We need an open three-phase line reactor to sit ahead of a variable frequency drive. Our customers are panel builders. Their drives draw current in sharp pulses, which distorts the supply and lets surges through. The supply is 480 V, 60 Hz, at 96 A. I want 5% impedance, within 10%, and at least 80% of that inductance left at 150% current. It lives in a ventilated cabinet behind a locked door, in air up to 40 °C, with no fan. Keep the losses to 250 W.

It has to fit in 300 mm wide, 180 deep and 240 high, without the cables, and weigh under 25 kg so two people can place it easily. The cabinet's floor plate has M8 or M10 bolts in two rows. The rows are 100 to 120 mm apart, and the two bolts in a row are either 57 or 121 mm apart. We need to fit both patterns. Each phase has a cable in and a cable out, 35 mm² with M8 lugs, 42 mm from hole to cable mouth. Fitters tug on those cables, so allow 150 N at the mouth, upwards or straight out. The earth wire has an M6 ring lug. Bare live metal stays 8 mm through air and 14 mm over surfaces from earthed metal and other phases. Every unit gets 2.2 kV for a minute.

We expect about 2,000 a year. It's a mid-priced product: buyers compare prices, but a failure stops their plant. We're an ordinary transformer shop with winding, core building, brazing, varnish ovens, sheet metal and machining. Local suppliers do stamping, moulding, casting, extrusion, plating and cut insulation.

The designer's answer:

## What 5% at 96 A means

Phase voltage is 480/√3 = 277 V, and 5% of that is 13.9 V. At 96 A and 60 Hz this needs 13.9/(96 × 377) = 0.383 mH a phase. The other demands are 150% current without deep saturation, still air at 40 °C, and a 150 N tug on a lug.

## One core for three phases

The three fluxes sum to zero, so three limbs between two yokes need no return limb.

| Choice | Taken | Alternative | Why it loses |
|---|---|---|---|
| Core | one three-limb core, 11.3 kg of iron | three two-limb single-phase cores of the same section, with 24 mm windows | 3 × 6.5 kg of iron plus 5.7 kg of copper is 25.2 kg before any frame |
| Gaps | 2.5 mm at each limb end | one 5 mm gap at mid-limb | it fringes into the copper and is buried once the coil is on |
| Conductor | copper | aluminium | about 107 W of the 250 W goes outside the windings' plain copper loss (212 W rated less 105 W), and the 143 W left calls for about 45 mm² a turn, 0.85 of the winding space, so the core must grow; it also needs a joint to copper terminals |
| Top yoke | slides in slotted straps | round holes | with 8.4 mm holes on 8 mm sleeves, yoke and strap can shift only 0.4 mm each way, too little to follow changed spacers |
| Terminals | palms bent away from the core | upright palms | an M8 x 30 aimed at the core sticks out about 22 mm, with 22.5 mm to the yoke |

## Turns, iron and gap

The limb is 46 x 40 mm. With 24 turns and 5 mm of total gap, μ0N²A/g gives 0.27 mH. Fringing and leakage should raise it to about 0.39 mH, an estimate to be measured.

Peak flux is 0.39 mH × 96 × √2 / 24 = 2.2 mWb, or 1.2 T averaged along the limb. Leakage adds a little at mid-limb. At 150% current with full inductance the average would be 1.8 T, past the steel's knee, so some inductance is lost there. With 20 turns it would be 2.2 T, well into saturation.

The pull that closes the gaps peaks near B²A/2μ0 = 1.05 kN a limb. The spacers take it in compression at 0.6 MPa.

Limbs and yokes share one 46 mm strip width. Limbs stand at 92 mm pitch, which leaves 46 mm windows. The wrapped coils keep 4.5 mm of air between them.

## Copper that stays cool without a fan

The wire is 11.8 x 3.15 mm: 37 mm² at 2.6 A/mm². Four layers of six turns fit the height: with the step to the next layer they take 7 x 11.8 = 83 of 87 mm. An even number of layers brings both ends out at the foot, where they can be brazed in the open.

A mean turn is about 240 mm, so a phase has 5.8 m of wire and roughly 3.8 mΩ hot. That is 35 W a phase, 105 W in all. Hot spots in still air are hard to predict, so the coil and bolt insulation is class H.

## Clamping without making a shorted turn

Six M6 bolts squeeze yokes and straps. A bare bolt would close a loop round yoke flux, through another bolt or through the feet and cabinet plate. Each bolt therefore has a glass-epoxy sleeve and an insulating washer under its head. Sleeves are 1 mm shorter than the grip, so the nut squeezes the stack.

The straps cross the gaps, so they are non-magnetic stainless steel. Their 26 mm slots let an 8 mm sleeve move 9 mm each way. Conical washers take up settling of the stack.

## Terminals that survive a tug

Each tab is 20 x 4 mm copper and lies outside the last layer, under the wrap. An upward 150 N acts 62.5 mm from the upright's centre. That gives 9,375 Nmm / 53.3 mm³ = 176 MPa, plus 2 MPa of tension. The curve raises this to about 219 MPa at the inside of the bend, against a typical yield near 245 MPa for half-hard strip. At the hole, 42 mm from the pull, the palm sees 6,300 Nmm / 30.9 mm³ = 204 MPa. If one braze took the whole pull, its smallest lap of 11.8 x 10 mm would see 1.3 MPa.

Current density at the lug hole is 96/46.4 = 2.1 A/mm².

## Two bolt patterns, one foot

A hooked slot on each side of a foot takes both patterns: 57 mm apart at the inner legs, 121 mm at the mouths. Both legs run front to back, which covers the row spacing. The earth stud is clinched into the rear foot. Its 1.3 mm head hides in the 2 mm space that the straps leave between foot and yoke.

On a painted plate the front foot's bolt seats may not earth it, and an insulation fault could then leave it, its straps and the clamp bolts live. A flat copper strip therefore joins the feet, held by a nut on a flush clinch stud in each. It runs round the yoke's end, as one through a window would close a loop round yoke flux with the cabinet plate. Beside its 7 mm holes, (16 - 7) x 2 = 18 mm² of copper is left, against the 16 mm² usual for the earth wire of 35 mm² phases.

## Pieces and how they are made

| Piece | Material | Process | What it asks of the shape |
|---|---|---|---|
| Yokes, limbs | M400-50A, 0.5 mm | stamped and stacked | one strip width, square ends |
| Straps | stainless 304 | stamped, tumbled | wide webs round hole and slot |
| Feet | S355 | laser, press brake, zinc plate | one radius, openings clear of the bend |
| Tabs | copper ETP | stamped, bent, palm tinned | hole clear of bend and end |
| Bond strip | copper ETP | laser, tinned | flat, wide enough round its holes |
| Spacers, barriers, flaps | aramid paper or board | steel-rule die | flat outlines |
| Label | polyester film | steel-rule die | plain rectangle |
| Tubes, tab papers | aramid paper | wound | even wall, rounded corners |
| Windings | enamelled copper | wound on the tube | corners the wire can follow |
| Wraps | glass tape | wound by hand | overlapping turns |
| Sleeves | filament-wound GRP | sawn tube | stock diameters |
| Wedges | pultruded GRP | sawn strip | nose made by a slanted cut |

At 80 sheets a stack, the laminations run to 800,000 a year, which pays for dies. Feet number 4,000, so they stay on laser and brake; the 2,000 bond strips are laser-cut too. Bolts, nuts, washers and the clinch studs are bought.

## Building it round the gaps

1. Wind each coil on its tube, braze and paper the tabs, then wrap.
2. Bolt straps and feet to the lower yoke on a flat plate, then the bond strip to both feet, so that its joints are tight before the varnish.
3. Add lower spacers, limbs and barriers. Lower the coils on and drive the wedges.
4. Add upper spacers, then the top yoke with its barriers, and the upper bolts.
5. Press the yoke down, measure inductance, change spacers if needed, and torque the nuts.
6. Mask palms, earth point and the feet's bolt seats. Dip, bake, test and label.

## Check against the brief

| Target | Verdict |
|---|---|
| 300 x 180 x 240 mm | met: 271.5 x 154 x 212.5 |
| Under 25 kg | met: rated 20.5 kg, of which iron and copper windings are about 17 |
| 5% impedance within 10% | to be tested; estimate 0.39 against 0.383 mH |
| 80% inductance at 150% current | to be tested; estimate 90% |
| 250 W, 40 °C air, no fan | to be tested with a drive's pulsed current, as its harmonics add core and eddy loss; rated loss 212 W |
| 8 mm air, 14 mm surface | met: over 13 mm from the brazed ends to the lower bolt heads, and over 20 mm along surfaces, as long as the leads keep their enamel up to the braze |
| 2.2 kV for a minute | to be tested on every unit |
| 150 N at a lug | to be tested, with the wrap's grip and any peel on the braze; the tab has only about a tenth in hand, 219 MPa against a typical 245, so before release the strip must be ordered with a guaranteed yield above 219 MPa, or the tab made thicker |
| M8 and M6 lugs | met: 8.4 mm holes in 20 mm palms; M6 stud |
| Both bolt patterns | met: rows from 85 to 123 mm apart; M8 bolts need wide washers |
| Mid price at 2,000 a year | not costed |

Trade-offs I accept, one with a point still open:

- The top yoke can come down only 1 mm before its barriers meet the coil tubes, although the slots allow more.
- The rear cabinet bolts lie partly under the palms and need a spanner from the side.
- The core saturates in a short circuit, so fault protection rests on the upstream fuses. This stays open: the buyer must say which fuses are fitted, and the windings' strength against the current they let through must then be worked out.
- Live metal is open to touch, so safety depends on the locked door.

design.py (build123d, millimetres) builds the pieces and their assembly, and ends with product, the parts list, where each made piece names the folder of its shop programs. Its other words: joins: how the copies of a body hold; order: each copy with the way it comes from, and how far; stands: false if it is held, hung or bolted down; mounted: what a wall, door or bench holds; yearly: how many are made in a year; spec: the ratings, loads, sizes and flows of such a product; tools: tool points with their payload.

FILE: design.py
"""Three-phase open line reactor: 96 A, 0.38 mH a phase, 600 V class."""
from math import radians, tan

from build123d import *


# Core: two yokes and three limbs, all cut from one width of strip
STRIP = 46
STACK = 40
LAMINATION = 0.5
PITCH = 2 * STRIP
PHASES = (-PITCH, 0, PITCH)
YOKE_L = 2 * PITCH + STRIP
BOLT_HOLE = 8.4  # in yokes, straps and feet; it takes the bolt's sleeve
LIMB_L = 114
GAP = 2.5  # at both ends of each limb
WINDOW_H = LIMB_L + 2 * GAP
CORE_Z = 1.5  # the feet keep the laminations off the cabinet's plate
WINDOW_Z = CORE_Z + STRIP
TOP_YOKE_Z = WINDOW_Z + WINDOW_H
HEIGHT = TOP_YOKE_Z + STRIP
LOW_BOLT_Z, TOP_BOLT_Z = CORE_Z + STRIP / 2, HEIGHT - STRIP / 2

# Tie straps: the slot lets the top yoke come down on its spacers
STRAP_W, STRAP_T = 25, 2
STRAP_L = 203  # lower end
STRAP_Z = HEIGHT - STRAP_L
SLOT_W, SLOT_L = 10, 26
CLAMP_Y = STACK / 2 + STRAP_T

# Feet: each hooked slot takes an M10 or M8 cabinet bolt, at its end or in its mouth
FOOT_T, FOOT_R = 2.5, 4
FOOT_H, FOOT_W = 39, 55
HOOK_W = 13
HOOK_OUTER_X, HOOK_INNER_X = 67, 22
HOOK_BACK, HOOK_END = 14, 46  # from the back of the upright
HOOK_R, CORNER_R = 4, 1

# Earth: each foot is plated and bonds its straps to the cabinet's plate through bolt seats that stay free of varnish.
# The earth wire's ring lug goes on a clinch stud M6 in the rear foot, whose head lies between foot and yoke
EARTH_X, EARTH_L = 46, 20
EARTH_HEAD_D, EARTH_HEAD_H, EARTH_RIBS = 9.4, 1.3, 6.1  # the ribs bite into the hole and take the nut's torque

# Bond: a flat copper strip joins the feet round the yoke's end, so that the front one is earthed on a painted plate too
BOND_X, BOND_Y, BOND_STUD_L = 103, 52, 12  # its clinch studs M6, one in each foot
BOND_W, BOND_T, BOND_HOLE = 16, 2, 7
BOND_CLEAR = 3  # from the yoke's end

# Insulation between core and coils, all of it class H
BARRIER_W, BARRIER_D, BARRIER_T = PITCH - STRIP - 1, 44, 2
WEDGE_W, WEDGE_L, WEDGE_T, WEDGE_BEVEL = 20, 110, 3, 60
WEDGE_GRIP = 0.05  # driven in tight; the fitter takes thicker or thinner strip where a tube needs it
TUBE_W, TUBE_D, TUBE_R, TUBE_T = 49, 2 * (CLAMP_Y + WEDGE_T - WEDGE_GRIP), 8, 1.5  # bore and wall
TUBE_Z, TUBE_H = WINDOW_Z + BARRIER_T, 114  # clear of the upper barriers, so that only the spacers stop the yoke

# All six bolts are insulated at their heads: a bare one would close a shorted turn round the yoke's flux,
# with another bolt or with the feet and the cabinet's plate
SLEEVE_D, SLEEVE_BORE, INSULATOR_T = 8, 6.4, 1
SLEEVE_PLAY = 1  # at the nut's end, so that the nut squeezes the stack and not the sleeve
SLEEVE_L = 2 * CLAMP_Y - SLEEVE_PLAY
LONG_SLEEVE_L = SLEEVE_L + 2 * FOOT_T  # the lower bolts pass both feet too

# Windings: four layers of rectangular wire. With fringing and leakage 0.39 mH, trimmed by the spacers; at 96 A, 1.3 T and 2.6 A/mm2
TURNS, WIRE = 24, (11.8, 3.15)
COIL_W, COIL_D, COIL_R = 81, 83, 24
COIL_Z, COIL_H = TUBE_Z + 11, 87
LEAD_X, LEAD_R = 13, 5  # the wire's two ends leave at the foot of the far side; mean radius of their bends

# Outer wrap: tape laid from the top down, each turn over the one before
TAPE_T, WRAP_MARGIN = 0.5, 2
HEM_W, HEM_T, HEM_R = 2, 3, 2.5
LAP_SLOPE = 4
LAPS = (*[(z, LAP_SLOPE) for z in (39, 47, 60, 76)], (83, -LAP_SLOPE))  # upper edges of the turns, above the winding's foot
TAIL_X, TAIL_H = -28, 35  # the last, level turn and its end

# Paper flap at the crossover from the first layer to the second
FLAP_T, FLAP_R, FLAP_ARC, FLAP_LEG = 0.6, 13, 60, 30
FLAP_H, FLAP_PROUD = 30, 9

# Terminal tabs for cable lugs M8 lie outside the last layer, under the wrap; heights from the winding's foot
PAPER_T, PAPER_L = 1, COIL_H + 12  # round each tab's root
TAB_W, TAB_T, TAB_R = 20, 4, 5  # half-hard strip
TAB_X, TAB_Y = 17, COIL_D / 2 + PAPER_T
TAB_FOOT = 20  # reaches below the coil, where it is brazed to its lead in the open
PALM_Z = PAPER_L + TAB_R  # the palm is bent away from the core, so that no lug bolt points at earthed steel
LUG_HOLE, LUG_Y, LUG_END = 8.4, 65, 12
LUG_L = 42  # from the hole to the mouth of a 35 mm2 lug, where the cable pulls

LABEL_W, LABEL_H, LABEL_T = 38, 13, 0.2
LABEL_X, LABEL_Z = 57, HEIGHT - 12

# Fasteners
THREAD, BOLT_L, HEAD_H, FLATS = 6, 70, 4, 10
WASHER_BORE, WASHER_D, WASHER_T = 6.4, 20, 2
SPRING_D, SPRING_T = 14, 1.5  # conical washer, pressed flat under each head; it takes up the settling of the stack
FLANGE_D, FLANGE_T, FLANGE_NUT_H = 14.2, 1.1, 6

FLAP_PLACE = Location((TUBE_R - TUBE_W / 2, TUBE_R - TUBE_D / 2, COIL_H + FLAP_PROUD - FLAP_H))
ON_END = (Align.CENTER, Align.MIN)
ON_FACE = (Align.CENTER, Align.CENTER, Align.MIN)


def make_yoke():
    with BuildPart() as yoke:
        with BuildSketch():
            Rectangle(YOKE_L, STRIP)
            with Locations([(x, 0) for x in PHASES]):
                Circle(BOLT_HOLE / 2, mode=Mode.SUBTRACT)
        extrude(amount=STACK / 2, both=True)
    return yoke.part


def make_limb():
    with BuildPart() as limb:
        with BuildSketch():
            Rectangle(STRIP, LIMB_L, align=ON_END)
        extrude(amount=STACK / 2, both=True)
    return limb.part


def plate(width, depth, thickness):
    with BuildPart() as sheet:
        with BuildSketch():
            Rectangle(width, depth)
        extrude(amount=thickness)
    return sheet.part


def ring(bore, outside, length):
    with BuildPart() as tube:
        with BuildSketch():
            Circle(outside / 2)
            Circle(bore / 2, mode=Mode.SUBTRACT)
        extrude(amount=length)
    return tube.part


def make_gap_spacer():
    return plate(STRIP, STACK, GAP)


def make_barrier():
    return plate(BARRIER_W, BARRIER_D, BARRIER_T)


def make_label():
    return plate(LABEL_W, LABEL_H, LABEL_T)


def make_bolt_sleeve():
    return ring(SLEEVE_BORE, SLEEVE_D, SLEEVE_L)


def make_long_sleeve():
    return ring(SLEEVE_BORE, SLEEVE_D, LONG_SLEEVE_L)


def make_strap():
    with BuildPart() as strap:
        with BuildSketch():
            Rectangle(STRAP_W, STRAP_L, align=ON_END)
            with Locations((0, LOW_BOLT_Z - STRAP_Z)):
                Circle(BOLT_HOLE / 2, mode=Mode.SUBTRACT)
            with Locations((0, TOP_BOLT_Z - STRAP_Z)):
                SlotOverall(SLOT_L, SLOT_W, rotation=90, mode=Mode.SUBTRACT)
        extrude(amount=STRAP_T)
    return strap.part


def foot_plan(reach):
    """The foot from above, from the flange's edge to y = reach, with its two hooked slots."""
    with BuildSketch() as plan:
        with Locations((0, -FOOT_W)):
            Rectangle(YOKE_L, FOOT_W + reach, align=ON_END)
        with BuildSketch(mode=Mode.PRIVATE) as hook:
            with BuildLine():
                tongue, turn = -HOOK_BACK - HOOK_W, -HOOK_END + HOOK_W / 2
                path = Polyline((HOOK_INNER_X, turn), (HOOK_INNER_X, -HOOK_BACK), (HOOK_OUTER_X, -HOOK_BACK), (HOOK_OUTER_X, -FOOT_W),
                                (HOOK_OUTER_X - HOOK_W, -FOOT_W), (HOOK_OUTER_X - HOOK_W, tongue), (HOOK_INNER_X + HOOK_W, tongue), (HOOK_INNER_X + HOOK_W, turn))
                ThreePointArc(path @ 1, (HOOK_INNER_X + HOOK_W / 2, -HOOK_END), path @ 0)
            make_face()
            fillet(hook.vertices().group_by(Axis.Y)[-1], HOOK_R)
        add([hook.sketch, hook.sketch.mirror(Plane.YZ)], mode=Mode.SUBTRACT)
        fillet([v for v in plan.vertices() if round(v.Y, 3) in (-FOOT_W, tongue)], CORNER_R)
    return plan.sketch


def make_front_foot(bond_x=BOND_X):
    with BuildPart() as foot:
        with BuildSketch(Plane.YZ):
            with BuildLine():
                FilletPolyline((-FOOT_W, 0), (0, 0), (0, FOOT_H), radius=FOOT_R + FOOT_T)
                FilletPolyline((-FOOT_W, FOOT_T), (-FOOT_T, FOOT_T), (-FOOT_T, FOOT_H), radius=FOOT_R)
                Line((-FOOT_W, 0), (-FOOT_W, FOOT_T))
                Line((0, FOOT_H), (-FOOT_T, FOOT_H))
            make_face()
        extrude(amount=YOKE_L / 2, both=True)
        extrude(foot_plan(0), amount=FOOT_H, dir=(0, 0, 1), mode=Mode.INTERSECT)
        with Locations([Location((x, 0, LOW_BOLT_Z), (90, 0, 0)) for x in PHASES]):
            Hole(BOLT_HOLE / 2)
        with Locations((bond_x, CLAMP_Y - BOND_Y, 0)):
            Hole(THREAD / 2)  # for the bond stud
    return foot.part


def make_rear_foot():
    with BuildPart() as foot:
        add(make_front_foot(-BOND_X))  # the rear foot is turned round, so its bond stud comes to the same end
        with Locations(Location((EARTH_X, 0, LOW_BOLT_Z), (90, 0, 0))):
            Hole(THREAD / 2)  # for the earth stud
    return foot.part


def make_bond_strip():
    """A flat C that lies on both feet and passes the yoke's end; x and y are the reactor's."""
    start, inner = BOND_X - BOND_W / 2, YOKE_L / 2 + BOND_CLEAR
    with BuildPart() as strip:
        with BuildSketch() as plan:
            with Locations((start, 0)):
                Rectangle(inner + BOND_W - start, 2 * BOND_Y + BOND_W, align=(Align.MIN, Align.CENTER))
                Rectangle(inner - start, 2 * BOND_Y - BOND_W, align=(Align.MIN, Align.CENTER), mode=Mode.SUBTRACT)
            fillet(plan.vertices(), CORNER_R)
            with Locations((BOND_X, -BOND_Y), (BOND_X, BOND_Y)):
                Circle(BOND_HOLE / 2, mode=Mode.SUBTRACT)
        extrude(amount=BOND_T)
    return strip.part


def make_coil_tube():
    with BuildPart() as tube:
        with BuildSketch():
            RectangleRounded(TUBE_W + 2 * TUBE_T, TUBE_D + 2 * TUBE_T, TUBE_R + TUBE_T)
            RectangleRounded(TUBE_W, TUBE_D, TUBE_R, mode=Mode.SUBTRACT)
        extrude(amount=TUBE_H)
    return tube.part


def make_wedge():
    """Its nose is bevelled on the side of the tube, so that it starts under the rim."""
    with BuildPart() as wedge:
        with BuildSketch(Plane.YZ):
            Polygon((0, 0), (WEDGE_L, 0), (WEDGE_L, WEDGE_T), (WEDGE_T * tan(radians(WEDGE_BEVEL)), WEDGE_T), align=None)
        extrude(amount=WEDGE_W / 2, both=True)
    return wedge.part


def coil_outline(grow=0):
    with BuildSketch() as outline:
        RectangleRounded(COIL_W + 2 * grow, COIL_D + 2 * grow, COIL_R + grow)
    return outline.sketch


def wrap_outline(grow=0):
    """The tape's way, taut round the winding and both papered tabs."""
    with BuildSketch() as outline:
        add(coil_outline(grow))
        cover = PAPER_T + grow
        with Locations((0, TAB_Y + TAB_T / 2)):
            RectangleRounded(2 * (TAB_X + cover) + TAB_W, TAB_T + 2 * cover, cover)
        make_hull()
    return outline.sketch


def make_winding():
    """The room that the turns fill, and the wire's two ends. Both are bent on edge out of the lowest turns"""
    wide, thick = WIRE
    with BuildPart() as winding:
        with BuildSketch():
            add(coil_outline())
            RectangleRounded(TUBE_W + 2 * TUBE_T, TUBE_D + 2 * TUBE_T, TUBE_R + TUBE_T, mode=Mode.SUBTRACT)
        extrude(amount=COIL_H)
        add(FLAP_PLACE * make_flap(), mode=Mode.SUBTRACT)
        # the start crosses under the layers, clear of them, to its tab; the finish runs straight down
        inner, outer = TUBE_D / 2 + TUBE_T + thick / 2, TAB_Y - thick / 2
        with BuildLine(Plane.YZ.offset(LEAD_X)) as lead:
            FilletPolyline((inner, thick), (inner, -LEAD_R), (outer, -LEAD_R), (outer, -TAB_FOOT), radius=LEAD_R)
        with BuildSketch(Plane.XY.offset(-TAB_FOOT)), Locations((LEAD_X, outer)):
            Rectangle(wide, thick)
        sweep(path=lead.line)
        with Locations((-LEAD_X, outer, -TAB_FOOT)):
            Box(wide, thick, TAB_FOOT, align=ON_FACE)
    return winding.part


def make_wrap():
    height, layers = COIL_H + WRAP_MARGIN, len(LAPS) + 1
    with BuildPart() as wrap:
        extrude(wrap_outline((layers + 1) * TAPE_T), amount=TAIL_H)
        split(bisect_by=Plane.YZ.offset(TAIL_X))
        for k, (z, slope) in enumerate(LAPS):
            extrude(wrap_outline((layers - k) * TAPE_T), amount=height)
            split(bisect_by=Plane.XY.offset(z).rotated((0, -slope, 0)), keep=Keep.BOTTOM)
        extrude(wrap_outline(TAPE_T), amount=height)
        extrude(wrap_outline(), amount=height, mode=Mode.SUBTRACT)
        # the lowest turn is folded in under the winding, but for where the tabs pass
        with BuildPart() as hem:
            with BuildSketch():
                add(wrap_outline(layers * TAPE_T))
                add(coil_outline(-HEM_W), mode=Mode.SUBTRACT)
                Rectangle(2 * TAB_X + TAB_W, TAB_Y + TAB_T, align=ON_END, mode=Mode.SUBTRACT)
            extrude(amount=-HEM_T)
            fillet(hem.faces().sort_by(Axis.Z)[0].outer_wire().edges(), HEM_R)
    return wrap.part


def make_flap():
    """Runs along the tube's left side and into its corner; the origin is the corner's centre."""
    with BuildPart() as flap:
        with BuildSketch(Plane.XZ):
            with Locations((-FLAP_R, 0)):
                Rectangle(FLAP_T, FLAP_H, align=(Align.MAX, Align.MIN))
        revolve(axis=Axis.Z, revolution_arc=FLAP_ARC)
        with Locations((-FLAP_R, 0, 0)):
            Box(FLAP_T, FLAP_LEG, FLAP_H, align=(Align.MAX, Align.MIN, Align.MIN))
    return flap.part


def make_tab():
    """Start and finish tab are alike; y and z are the winding's."""
    end = LUG_Y + LUG_END
    with BuildPart() as tab:
        with BuildSketch(Plane.YZ):
            with BuildLine():
                inside = FilletPolyline((TAB_Y + TAB_T, -TAB_FOOT), (TAB_Y + TAB_T, PALM_Z), (end, PALM_Z), radius=TAB_R)
                outside = FilletPolyline((TAB_Y, -TAB_FOOT), (TAB_Y, PALM_Z + TAB_T), (end, PALM_Z + TAB_T), radius=TAB_R + TAB_T)
                Line(inside @ 0, outside @ 0)
                Line(inside @ 1, outside @ 1)
            make_face()
        extrude(amount=TAB_W / 2, both=True)
        with Locations((0, LUG_Y, PALM_Z + TAB_T)):
            Hole(LUG_HOLE / 2)
    return tab.part


def make_tab_paper():
    """Covers the root over the whole height of the winding, and is folded under its outer edge to bed it on the corner."""
    with BuildPart() as paper:
        with BuildSketch():
            with Locations((TAB_X, TAB_Y)):
                RectangleRounded(TAB_W + 2 * PAPER_T, 2 * (TAB_T + PAPER_T), PAPER_T)
                Rectangle(TAB_W, TAB_T, align=ON_END, mode=Mode.SUBTRACT)
            add(coil_outline(), mode=Mode.SUBTRACT)
        extrude(amount=PAPER_L)
    return paper.part


def hexagon(height):
    with BuildPart() as body:
        with BuildSketch():
            RegularPolygon(FLATS / 2, 6, major_radius=False)
        extrude(amount=height)
        with BuildPart(mode=Mode.INTERSECT) as crown:
            Cylinder(0.6 * FLATS, height, align=ON_FACE)
            chamfer(crown.edges().filter_by(GeomType.CIRCLE), 0.1 * FLATS)
    return body.part


def shank(length):
    with BuildPart() as rod:
        Cylinder(THREAD / 2, length, align=ON_FACE)
        chamfer(rod.edges().sort_by(Axis.Z)[-1], 0.1 * THREAD)
    return rod.part


def make_bolt():
    with BuildPart() as bolt:
        add(hexagon(HEAD_H))
        add(shank(BOLT_L).mirror(Plane.XY))
    return bolt.part


def make_earth_stud():
    with BuildPart() as stud:
        add(shank(EARTH_L))
        Cylinder(EARTH_RIBS / 2, FOOT_T, align=ON_FACE)
        with Locations((0, 0, -EARTH_HEAD_H)):
            Cylinder(EARTH_HEAD_D / 2, EARTH_HEAD_H, align=ON_FACE)
    return stud.part


def make_bond_stud():
    """Its head is pressed in flush with the foot's underside, so only the neck is drawn there."""
    with BuildPart() as stud:
        add(shank(BOND_STUD_L))
        Cylinder(EARTH_RIBS / 2, FOOT_T, align=ON_FACE)
    return stud.part


def make_flange_nut():
    with BuildPart() as nut:
        Cylinder(FLANGE_D / 2, FLANGE_T, align=ON_FACE)
        with Locations((0, 0, FLANGE_T)):
            Cone(FLANGE_D / 2, FLATS / 2, FLANGE_T, align=ON_FACE)
        add(hexagon(FLANGE_NUT_H))
        Hole(THREAD / 2)
    return nut.part


def facing(side, x, y, z):
    """Stands a piece up at y from the middle plane, its z outward: side -1 is the near face, 1 the terminal face."""
    return Location((x, side * y, z)) * Rot(0, 0, 90 + 90 * side) * Rot(90, 0, 0)


# The six clamp bolts: x, z, and the y of the face under their washers
BOLTS = [(x, z, y) for z, y in ((LOW_BOLT_Z, CLAMP_Y + FOOT_T), (TOP_BOLT_Z, CLAMP_Y)) for x in PHASES]
NEAR, FAR = -1, 1

if __name__ == "__main__":
    yoke, limb, spacer, barrier = make_yoke(), make_limb(), make_gap_spacer(), make_barrier()
    strap, sleeve, long_sleeve, bolt, nut = make_strap(), make_bolt_sleeve(), make_long_sleeve(), make_bolt(), make_flange_nut()
    washer, insulator = ring(WASHER_BORE, WASHER_D, WASHER_T), ring(WASHER_BORE, WASHER_D, INSULATOR_T)
    spring = ring(WASHER_BORE, SPRING_D, SPRING_T)
    tube, wedge, winding, wrap, flap = make_coil_tube(), make_wedge(), make_winding(), make_wrap(), make_flap()
    tab, paper = make_tab(), make_tab_paper()
    coils = [Location((x, 0, COIL_Z)) for x in PHASES]
    assembly = Compound(children=[
        *[facing(NEAR, 0, 0, z) * yoke for z in (LOW_BOLT_Z, TOP_BOLT_Z)],  # Yoke
        *[facing(NEAR, x, 0, WINDOW_Z + GAP) * limb for x in PHASES],  # Limb
        *[Location((x, 0, z)) * spacer for z in (WINDOW_Z, TOP_YOKE_Z - GAP) for x in PHASES],  # Gap spacer
        *[Location((x / 2, 0, z)) * barrier for z in (WINDOW_Z, TOP_YOKE_Z - BARRIER_T) for x in (-PITCH, PITCH)],  # Barrier
        *[facing(side, x, STACK / 2, STRAP_Z) * strap for side in (NEAR, FAR) for x in PHASES],  # Strap
        Location((0, -CLAMP_Y, 0)) * make_front_foot(),  # Front foot-1
        Location((0, CLAMP_Y, 0), (0, 0, 180)) * make_rear_foot(),  # Rear foot-1
        *[facing(FAR, x, y - LONG_SLEEVE_L, z) * long_sleeve for x, z, y in BOLTS[:3]],  # Long sleeve
        *[facing(FAR, x, y - SLEEVE_L, z) * sleeve for x, z, y in BOLTS[3:]],  # Bolt sleeve
        *[facing(FAR, x, y, z) * insulator for x, z, y in BOLTS],  # Insulating washer
        *[facing(NEAR, x, y, z) * washer for x, z, y in BOLTS],  # Washer
        *[facing(FAR, x, y + INSULATOR_T, z) * washer for x, z, y in BOLTS],  # Washer
        *[facing(FAR, x, y + INSULATOR_T + WASHER_T, z) * spring for x, z, y in BOLTS],  # Conical washer
        *[facing(FAR, x, y + INSULATOR_T + WASHER_T + SPRING_T, z) * bolt for x, z, y in BOLTS],  # Bolt
        *[facing(NEAR, x, y + WASHER_T, z) * nut for x, z, y in BOLTS],  # Flange nut
        *[Location((x, 0, TUBE_Z)) * tube for x in PHASES],  # Coil tube
        *[facing(side, x, CLAMP_Y, TUBE_Z + TUBE_H - WEDGE_L) * wedge for side in (NEAR, FAR) for x in PHASES],  # Wedge
        *[coil * winding for coil in coils],  # Winding
        *[coil * wrap for coil in coils],  # Wrap
        *[coil * FLAP_PLACE * flap for coil in coils],  # Flap
        *[coil * Location((TAB_X, 0, 0)) * tab for coil in coils],  # Start tab
        *[coil * Location((-TAB_X, 0, 0)) * tab for coil in coils],  # Finish tab
        *[coil * side * paper for side in (Location(), Location((0, 0, PAPER_L), (0, 180, 0))) for coil in coils],  # Tab paper
        facing(NEAR, LABEL_X, STACK / 2, LABEL_Z) * make_label(),  # Label-1
        facing(FAR, -EARTH_X, CLAMP_Y, LOW_BOLT_Z) * make_earth_stud(),  # Earth stud-1
        facing(FAR, -EARTH_X, CLAMP_Y + FOOT_T, LOW_BOLT_Z) * washer,  # Washer-13
        facing(FAR, -EARTH_X, CLAMP_Y + FOOT_T + WASHER_T, LOW_BOLT_Z) * nut,  # Flange nut-7
        Location((0, 0, FOOT_T)) * make_bond_strip(),  # Bond strip-1
        Location((BOND_X, -BOND_Y, 0)) * make_bond_stud(),  # Bond stud-1
        Location((BOND_X, BOND_Y, 0)) * make_bond_stud(),  # Bond stud-2
        Location((BOND_X, -BOND_Y, FOOT_T + BOND_T)) * nut,  # Flange nut-8
        Location((BOND_X, BOND_Y, FOOT_T + BOND_T)) * nut,  # Flange nut-9
    ])


def copies(name, *numbers):
    return [f"{name}-{n}" for n in numbers]


def put(names, way, travel):
    return {"put": names, "from": way, "travel": travel}


def coil_joins(n):
    # solder is a torch braze; glue is the varnish in which the finished unit is dipped and baked,
    # with the tabs' palms, the earth point and the feet's bolt seats masked
    winding, start, finish = f"Winding-{n}", f"Start tab-{n}", f"Finish tab-{n}"
    varnished = [(winding, f"Coil tube-{n}"), (f"Wrap-{n}", winding), (f"Flap-{n}", winding), (f"Tab paper-{n}", start), (f"Tab paper-{n + 3}", finish),
                 (f"Gap spacer-{n}", "Yoke-1"), (f"Gap spacer-{n + 3}", "Yoke-2")]
    for k in (n, n + 3):
        varnished += [(f"Tab paper-{k}", winding), (f"Tab paper-{k}", f"Wrap-{n}"), (f"Gap spacer-{k}", f"Limb-{n}"), (f"Wedge-{k}", f"Strap-{k}"), (f"Wedge-{k}", f"Coil tube-{n}")]
    return [[start, winding, "solder"], [finish, winding, "solder"], *[[a, b, "glue"] for a, b in varnished]]


def coil_steps(n):
    # Each tab is brazed below the finished winding, with a chill clamp between joint and turns.
    # It leans out on its lead to be papered, and the wrap draws it home.
    return {"group": f"coil {n}", "steps": [
        {"put": [f"Coil tube-{n}"]},
        {"put": [f"Winding-{n}"], "in_place": "wound"},
        put([f"Flap-{n}"], UP, 40),  # laid in during the winding
        put([f"Start tab-{n}"], BACK, 30),
        put([f"Finish tab-{n}"], BACK, 30),
        {"put": copies("Tab paper", n, n + 3), "in_place": "wound"},
        {"put": [f"Wrap-{n}"], "in_place": "wound"}]}


def bolt_steps(sleeve, *numbers):
    # each bolt goes in with its washers and its sleeve on it, the sleeve against the insulating washer
    return [*[step for k, n in enumerate(numbers, 1) for step in (
        {"group": f"bolt {n}", "steps": [{"put": [f"Bolt-{n}"]}, *[put([name], FRONT, 80) for name in (
            f"Conical washer-{n}", f"Washer-{n + 6}", f"Insulating washer-{n}", f"{sleeve}-{k}")]]},
        put([f"@bolt {n}"], BACK, 80))],
        put(copies("Washer", *numbers), FRONT, 30), put(copies("Flange nut", *numbers), FRONT, 30)]


UP, DOWN, FRONT, BACK = [0, 0, 1], [0, 0, -1], [0, -1, 0], [0, 1, 0]
BROWN, CORE_STEEL = "#9a5f38 plastic", "electrical steel M400-50A"

product = {
    "name": "Three-phase open line reactor",
    "yearly": 2000,
    "pieces": {
        "Yoke": {"folder": "yoke", "material": CORE_STEEL, "finish": "#66727a steel"},
        "Limb": {"folder": "limb", "material": CORE_STEEL, "finish": "#66727a steel"},
        "Gap spacer": {"folder": "gap_spacer", "material": "aramid paper", "finish": "#e8e6dc plastic"},
        "Barrier": {"folder": "barrier", "material": "aramid paper", "finish": "#9c6630 plastic"},
        "Strap": {"folder": "strap", "material": "stainless steel 304", "finish": "stainless steel"},
        # the feet are of the cold-forming grade S355MC, soft enough for the clinch stud
        "Front foot": {"folder": "front_foot", "material": "structural steel S355", "finish": "#6a695c steel"},
        "Rear foot": {"folder": "rear_foot", "material": "structural steel S355", "finish": "#6a695c steel"},
        "Bolt sleeve": {"folder": "bolt_sleeve", "material": "filament-wound GRP", "finish": BROWN},
        "Long sleeve": {"folder": "long_sleeve", "material": "filament-wound GRP", "finish": BROWN},
        "Coil tube": {"folder": "coil_tube", "material": "insulation winding", "finish": BROWN},
        "Wedge": {"folder": "wedge", "material": "pultruded GRP", "finish": BROWN},
        "Winding": {"folder": "winding", "material": "copper winding", "finish": "#b4702e plastic"},
        "Wrap": {"folder": "wrap", "material": "insulation winding", "finish": "#d9a04a plastic"},
        "Flap": {"folder": "flap", "material": "aramid paper", "finish": BROWN},
        "Start tab": {"folder": "tab", "material": "copper ETP", "finish": "tin"},
        "Finish tab": {"folder": "tab", "material": "copper ETP", "finish": "tin"},
        "Tab paper": {"folder": "tab_paper", "material": "insulation winding", "finish": BROWN},
        "Label": {"folder": "label", "material": "polyester film", "finish": "#e2e2d8 plastic"},
        "Bond strip": {"folder": "bond_strip", "material": "copper ETP", "finish": "tin"},
        "Bolt": {"bought": f"ISO4017 M{THREAD}x{BOLT_L}", "finish": "zinc steel"},
        "Washer": {"bought": "wide washer 6.4 x 20 x 2", "material": "steel", "finish": "zinc steel", "grams": 4.4},
        "Conical washer": {"bought": "conical spring washer M6, DIN 6796", "material": "spring steel", "finish": "zinc steel", "grams": 1.4},
        # the laminate is the 180 C grade EP GC 308
        "Insulating washer": {"bought": "glass-epoxy washer 6.4 x 20 x 1, EP GC 308, class H", "material": "G10 laminate", "finish": BROWN, "grams": 0.5},
        "Flange nut": {"bought": "serrated flange nut M6, DIN 6923", "material": "steel", "finish": "zinc steel", "grams": 3.5,
                       "threads": [{"male": False, "d": THREAD, "pitch": 1, "from": [0, 0, 0], "to": [0, 0, FLANGE_NUT_H]}]},
        "Earth stud": {"bought": f"self-clinching stud M{THREAD} x {EARTH_L}, hardened, with raised head and knurled neck", "material": "steel", "finish": "zinc steel", "grams": 5,
                       "threads": [{"male": True, "d": THREAD, "pitch": 1, "from": [0, 0, FOOT_T], "to": [0, 0, EARTH_L]}]},
        "Bond stud": {"bought": f"self-clinching stud M{THREAD} x {BOND_STUD_L}, hardened, with flush head", "material": "steel", "finish": "zinc steel", "grams": 2.5,
                      "threads": [{"male": True, "d": THREAD, "pitch": 1, "from": [0, 0, FOOT_T], "to": [0, 0, BOND_STUD_L]}]},
    },
    "joins": [*coil_joins(1), *coil_joins(2), *coil_joins(3),
              *[[f"Barrier-{n}", f"Yoke-{(n + 1) // 2}", "glue"] for n in (1, 2, 3, 4)],  # stuck on with high-temperature adhesive
              *[[f"{sleeve}-{n}", yoke, "glue"] for sleeve, yoke in (("Long sleeve", "Yoke-1"), ("Bolt sleeve", "Yoke-2")) for n in (1, 2, 3)],
              ["Label-1", "Yoke-2", "glue"], ["Earth stud-1", "Rear foot-1", "press"],
              ["Bond stud-1", "Front foot-1", "press"], ["Bond stud-2", "Rear foot-1", "press"]],
    "order": [
        {"put": ["Yoke-1"]},
        put(copies("Strap", 1, 2, 3), FRONT, 20),
        put(copies("Strap", 4, 5, 6), BACK, 20),
        {"group": "bonded foot", "steps": [{"put": ["Front foot-1"]}, put(["Bond stud-1"], DOWN, 30)]},
        put(["@bonded foot"], FRONT, 20),
        {"group": "earthed foot", "steps": [{"put": ["Rear foot-1"]}, put(["Earth stud-1"], FRONT, 30), put(["Bond stud-2"], DOWN, 30)]},
        put(["@earthed foot"], BACK, 20),
        *bolt_steps("Long sleeve", 1, 2, 3),
        put(["Bond strip-1"], UP, 40),
        put(copies("Flange nut", 8, 9), UP, 40),
        put(copies("Gap spacer", 1, 2, 3), UP, 170),
        put(copies("Limb", 1, 2, 3), UP, 170),
        put(copies("Barrier", 1, 2), UP, 170),
        *[step for n in (1, 2, 3) for step in (coil_steps(n), put([f"@coil {n}"], UP, 170))],
        put(copies("Wedge", 1, 2, 3, 4, 5, 6), UP, 170),
        put(copies("Gap spacer", 4, 5, 6), UP, 60),
        {"group": "top yoke", "steps": [{"put": ["Yoke-2"]}, put(copies("Barrier", 3, 4), DOWN, 10)]},
        put(["@top yoke"], UP, 60),
        *bolt_steps("Bolt sleeve", 4, 5, 6),
        put(["Washer-13"], BACK, 30),
        put(["Flange nut-7"], BACK, 30),
        put(["Label-1"], FRONT, 10),
    ],
    "stands": False, "mounted": ["Front foot-1", "Rear foot-1"],  # bolted to the cabinet's plate in use; loose, it tips only past 35 degrees
    "spec": {"volts": 480, "amps": 96, "hz": 60, "ka": 10, "bil_kv": 6, "watts_lost": 212, "cooling": "AN", "ip": 0, "grams": 20460,
             "loads": [{"on": tab, "newtons": 150, "way": way, "at": [x, LUG_Y + LUG_L, COIL_Z + PALM_Z + TAB_T]}
                       for tab, x in (("Start tab-2", TAB_X), ("Finish tab-2", -TAB_X)) for way in (BACK, UP)],  # a hand's pull on a cable
             "swap": {"pull": UP, "grip": "Yoke-2", "release": "lug and cabinet bolts", "live": False, "tools": True},
             "mates": [*[[tab, "lug M8"] for name in ("Start tab", "Finish tab") for tab in copies(name, 1, 2, 3)],
                       ["Earth stud-1", "stud M6"], ["Front foot-1", "slots for M10"], ["Rear foot-1", "slots for M10"]]},
}
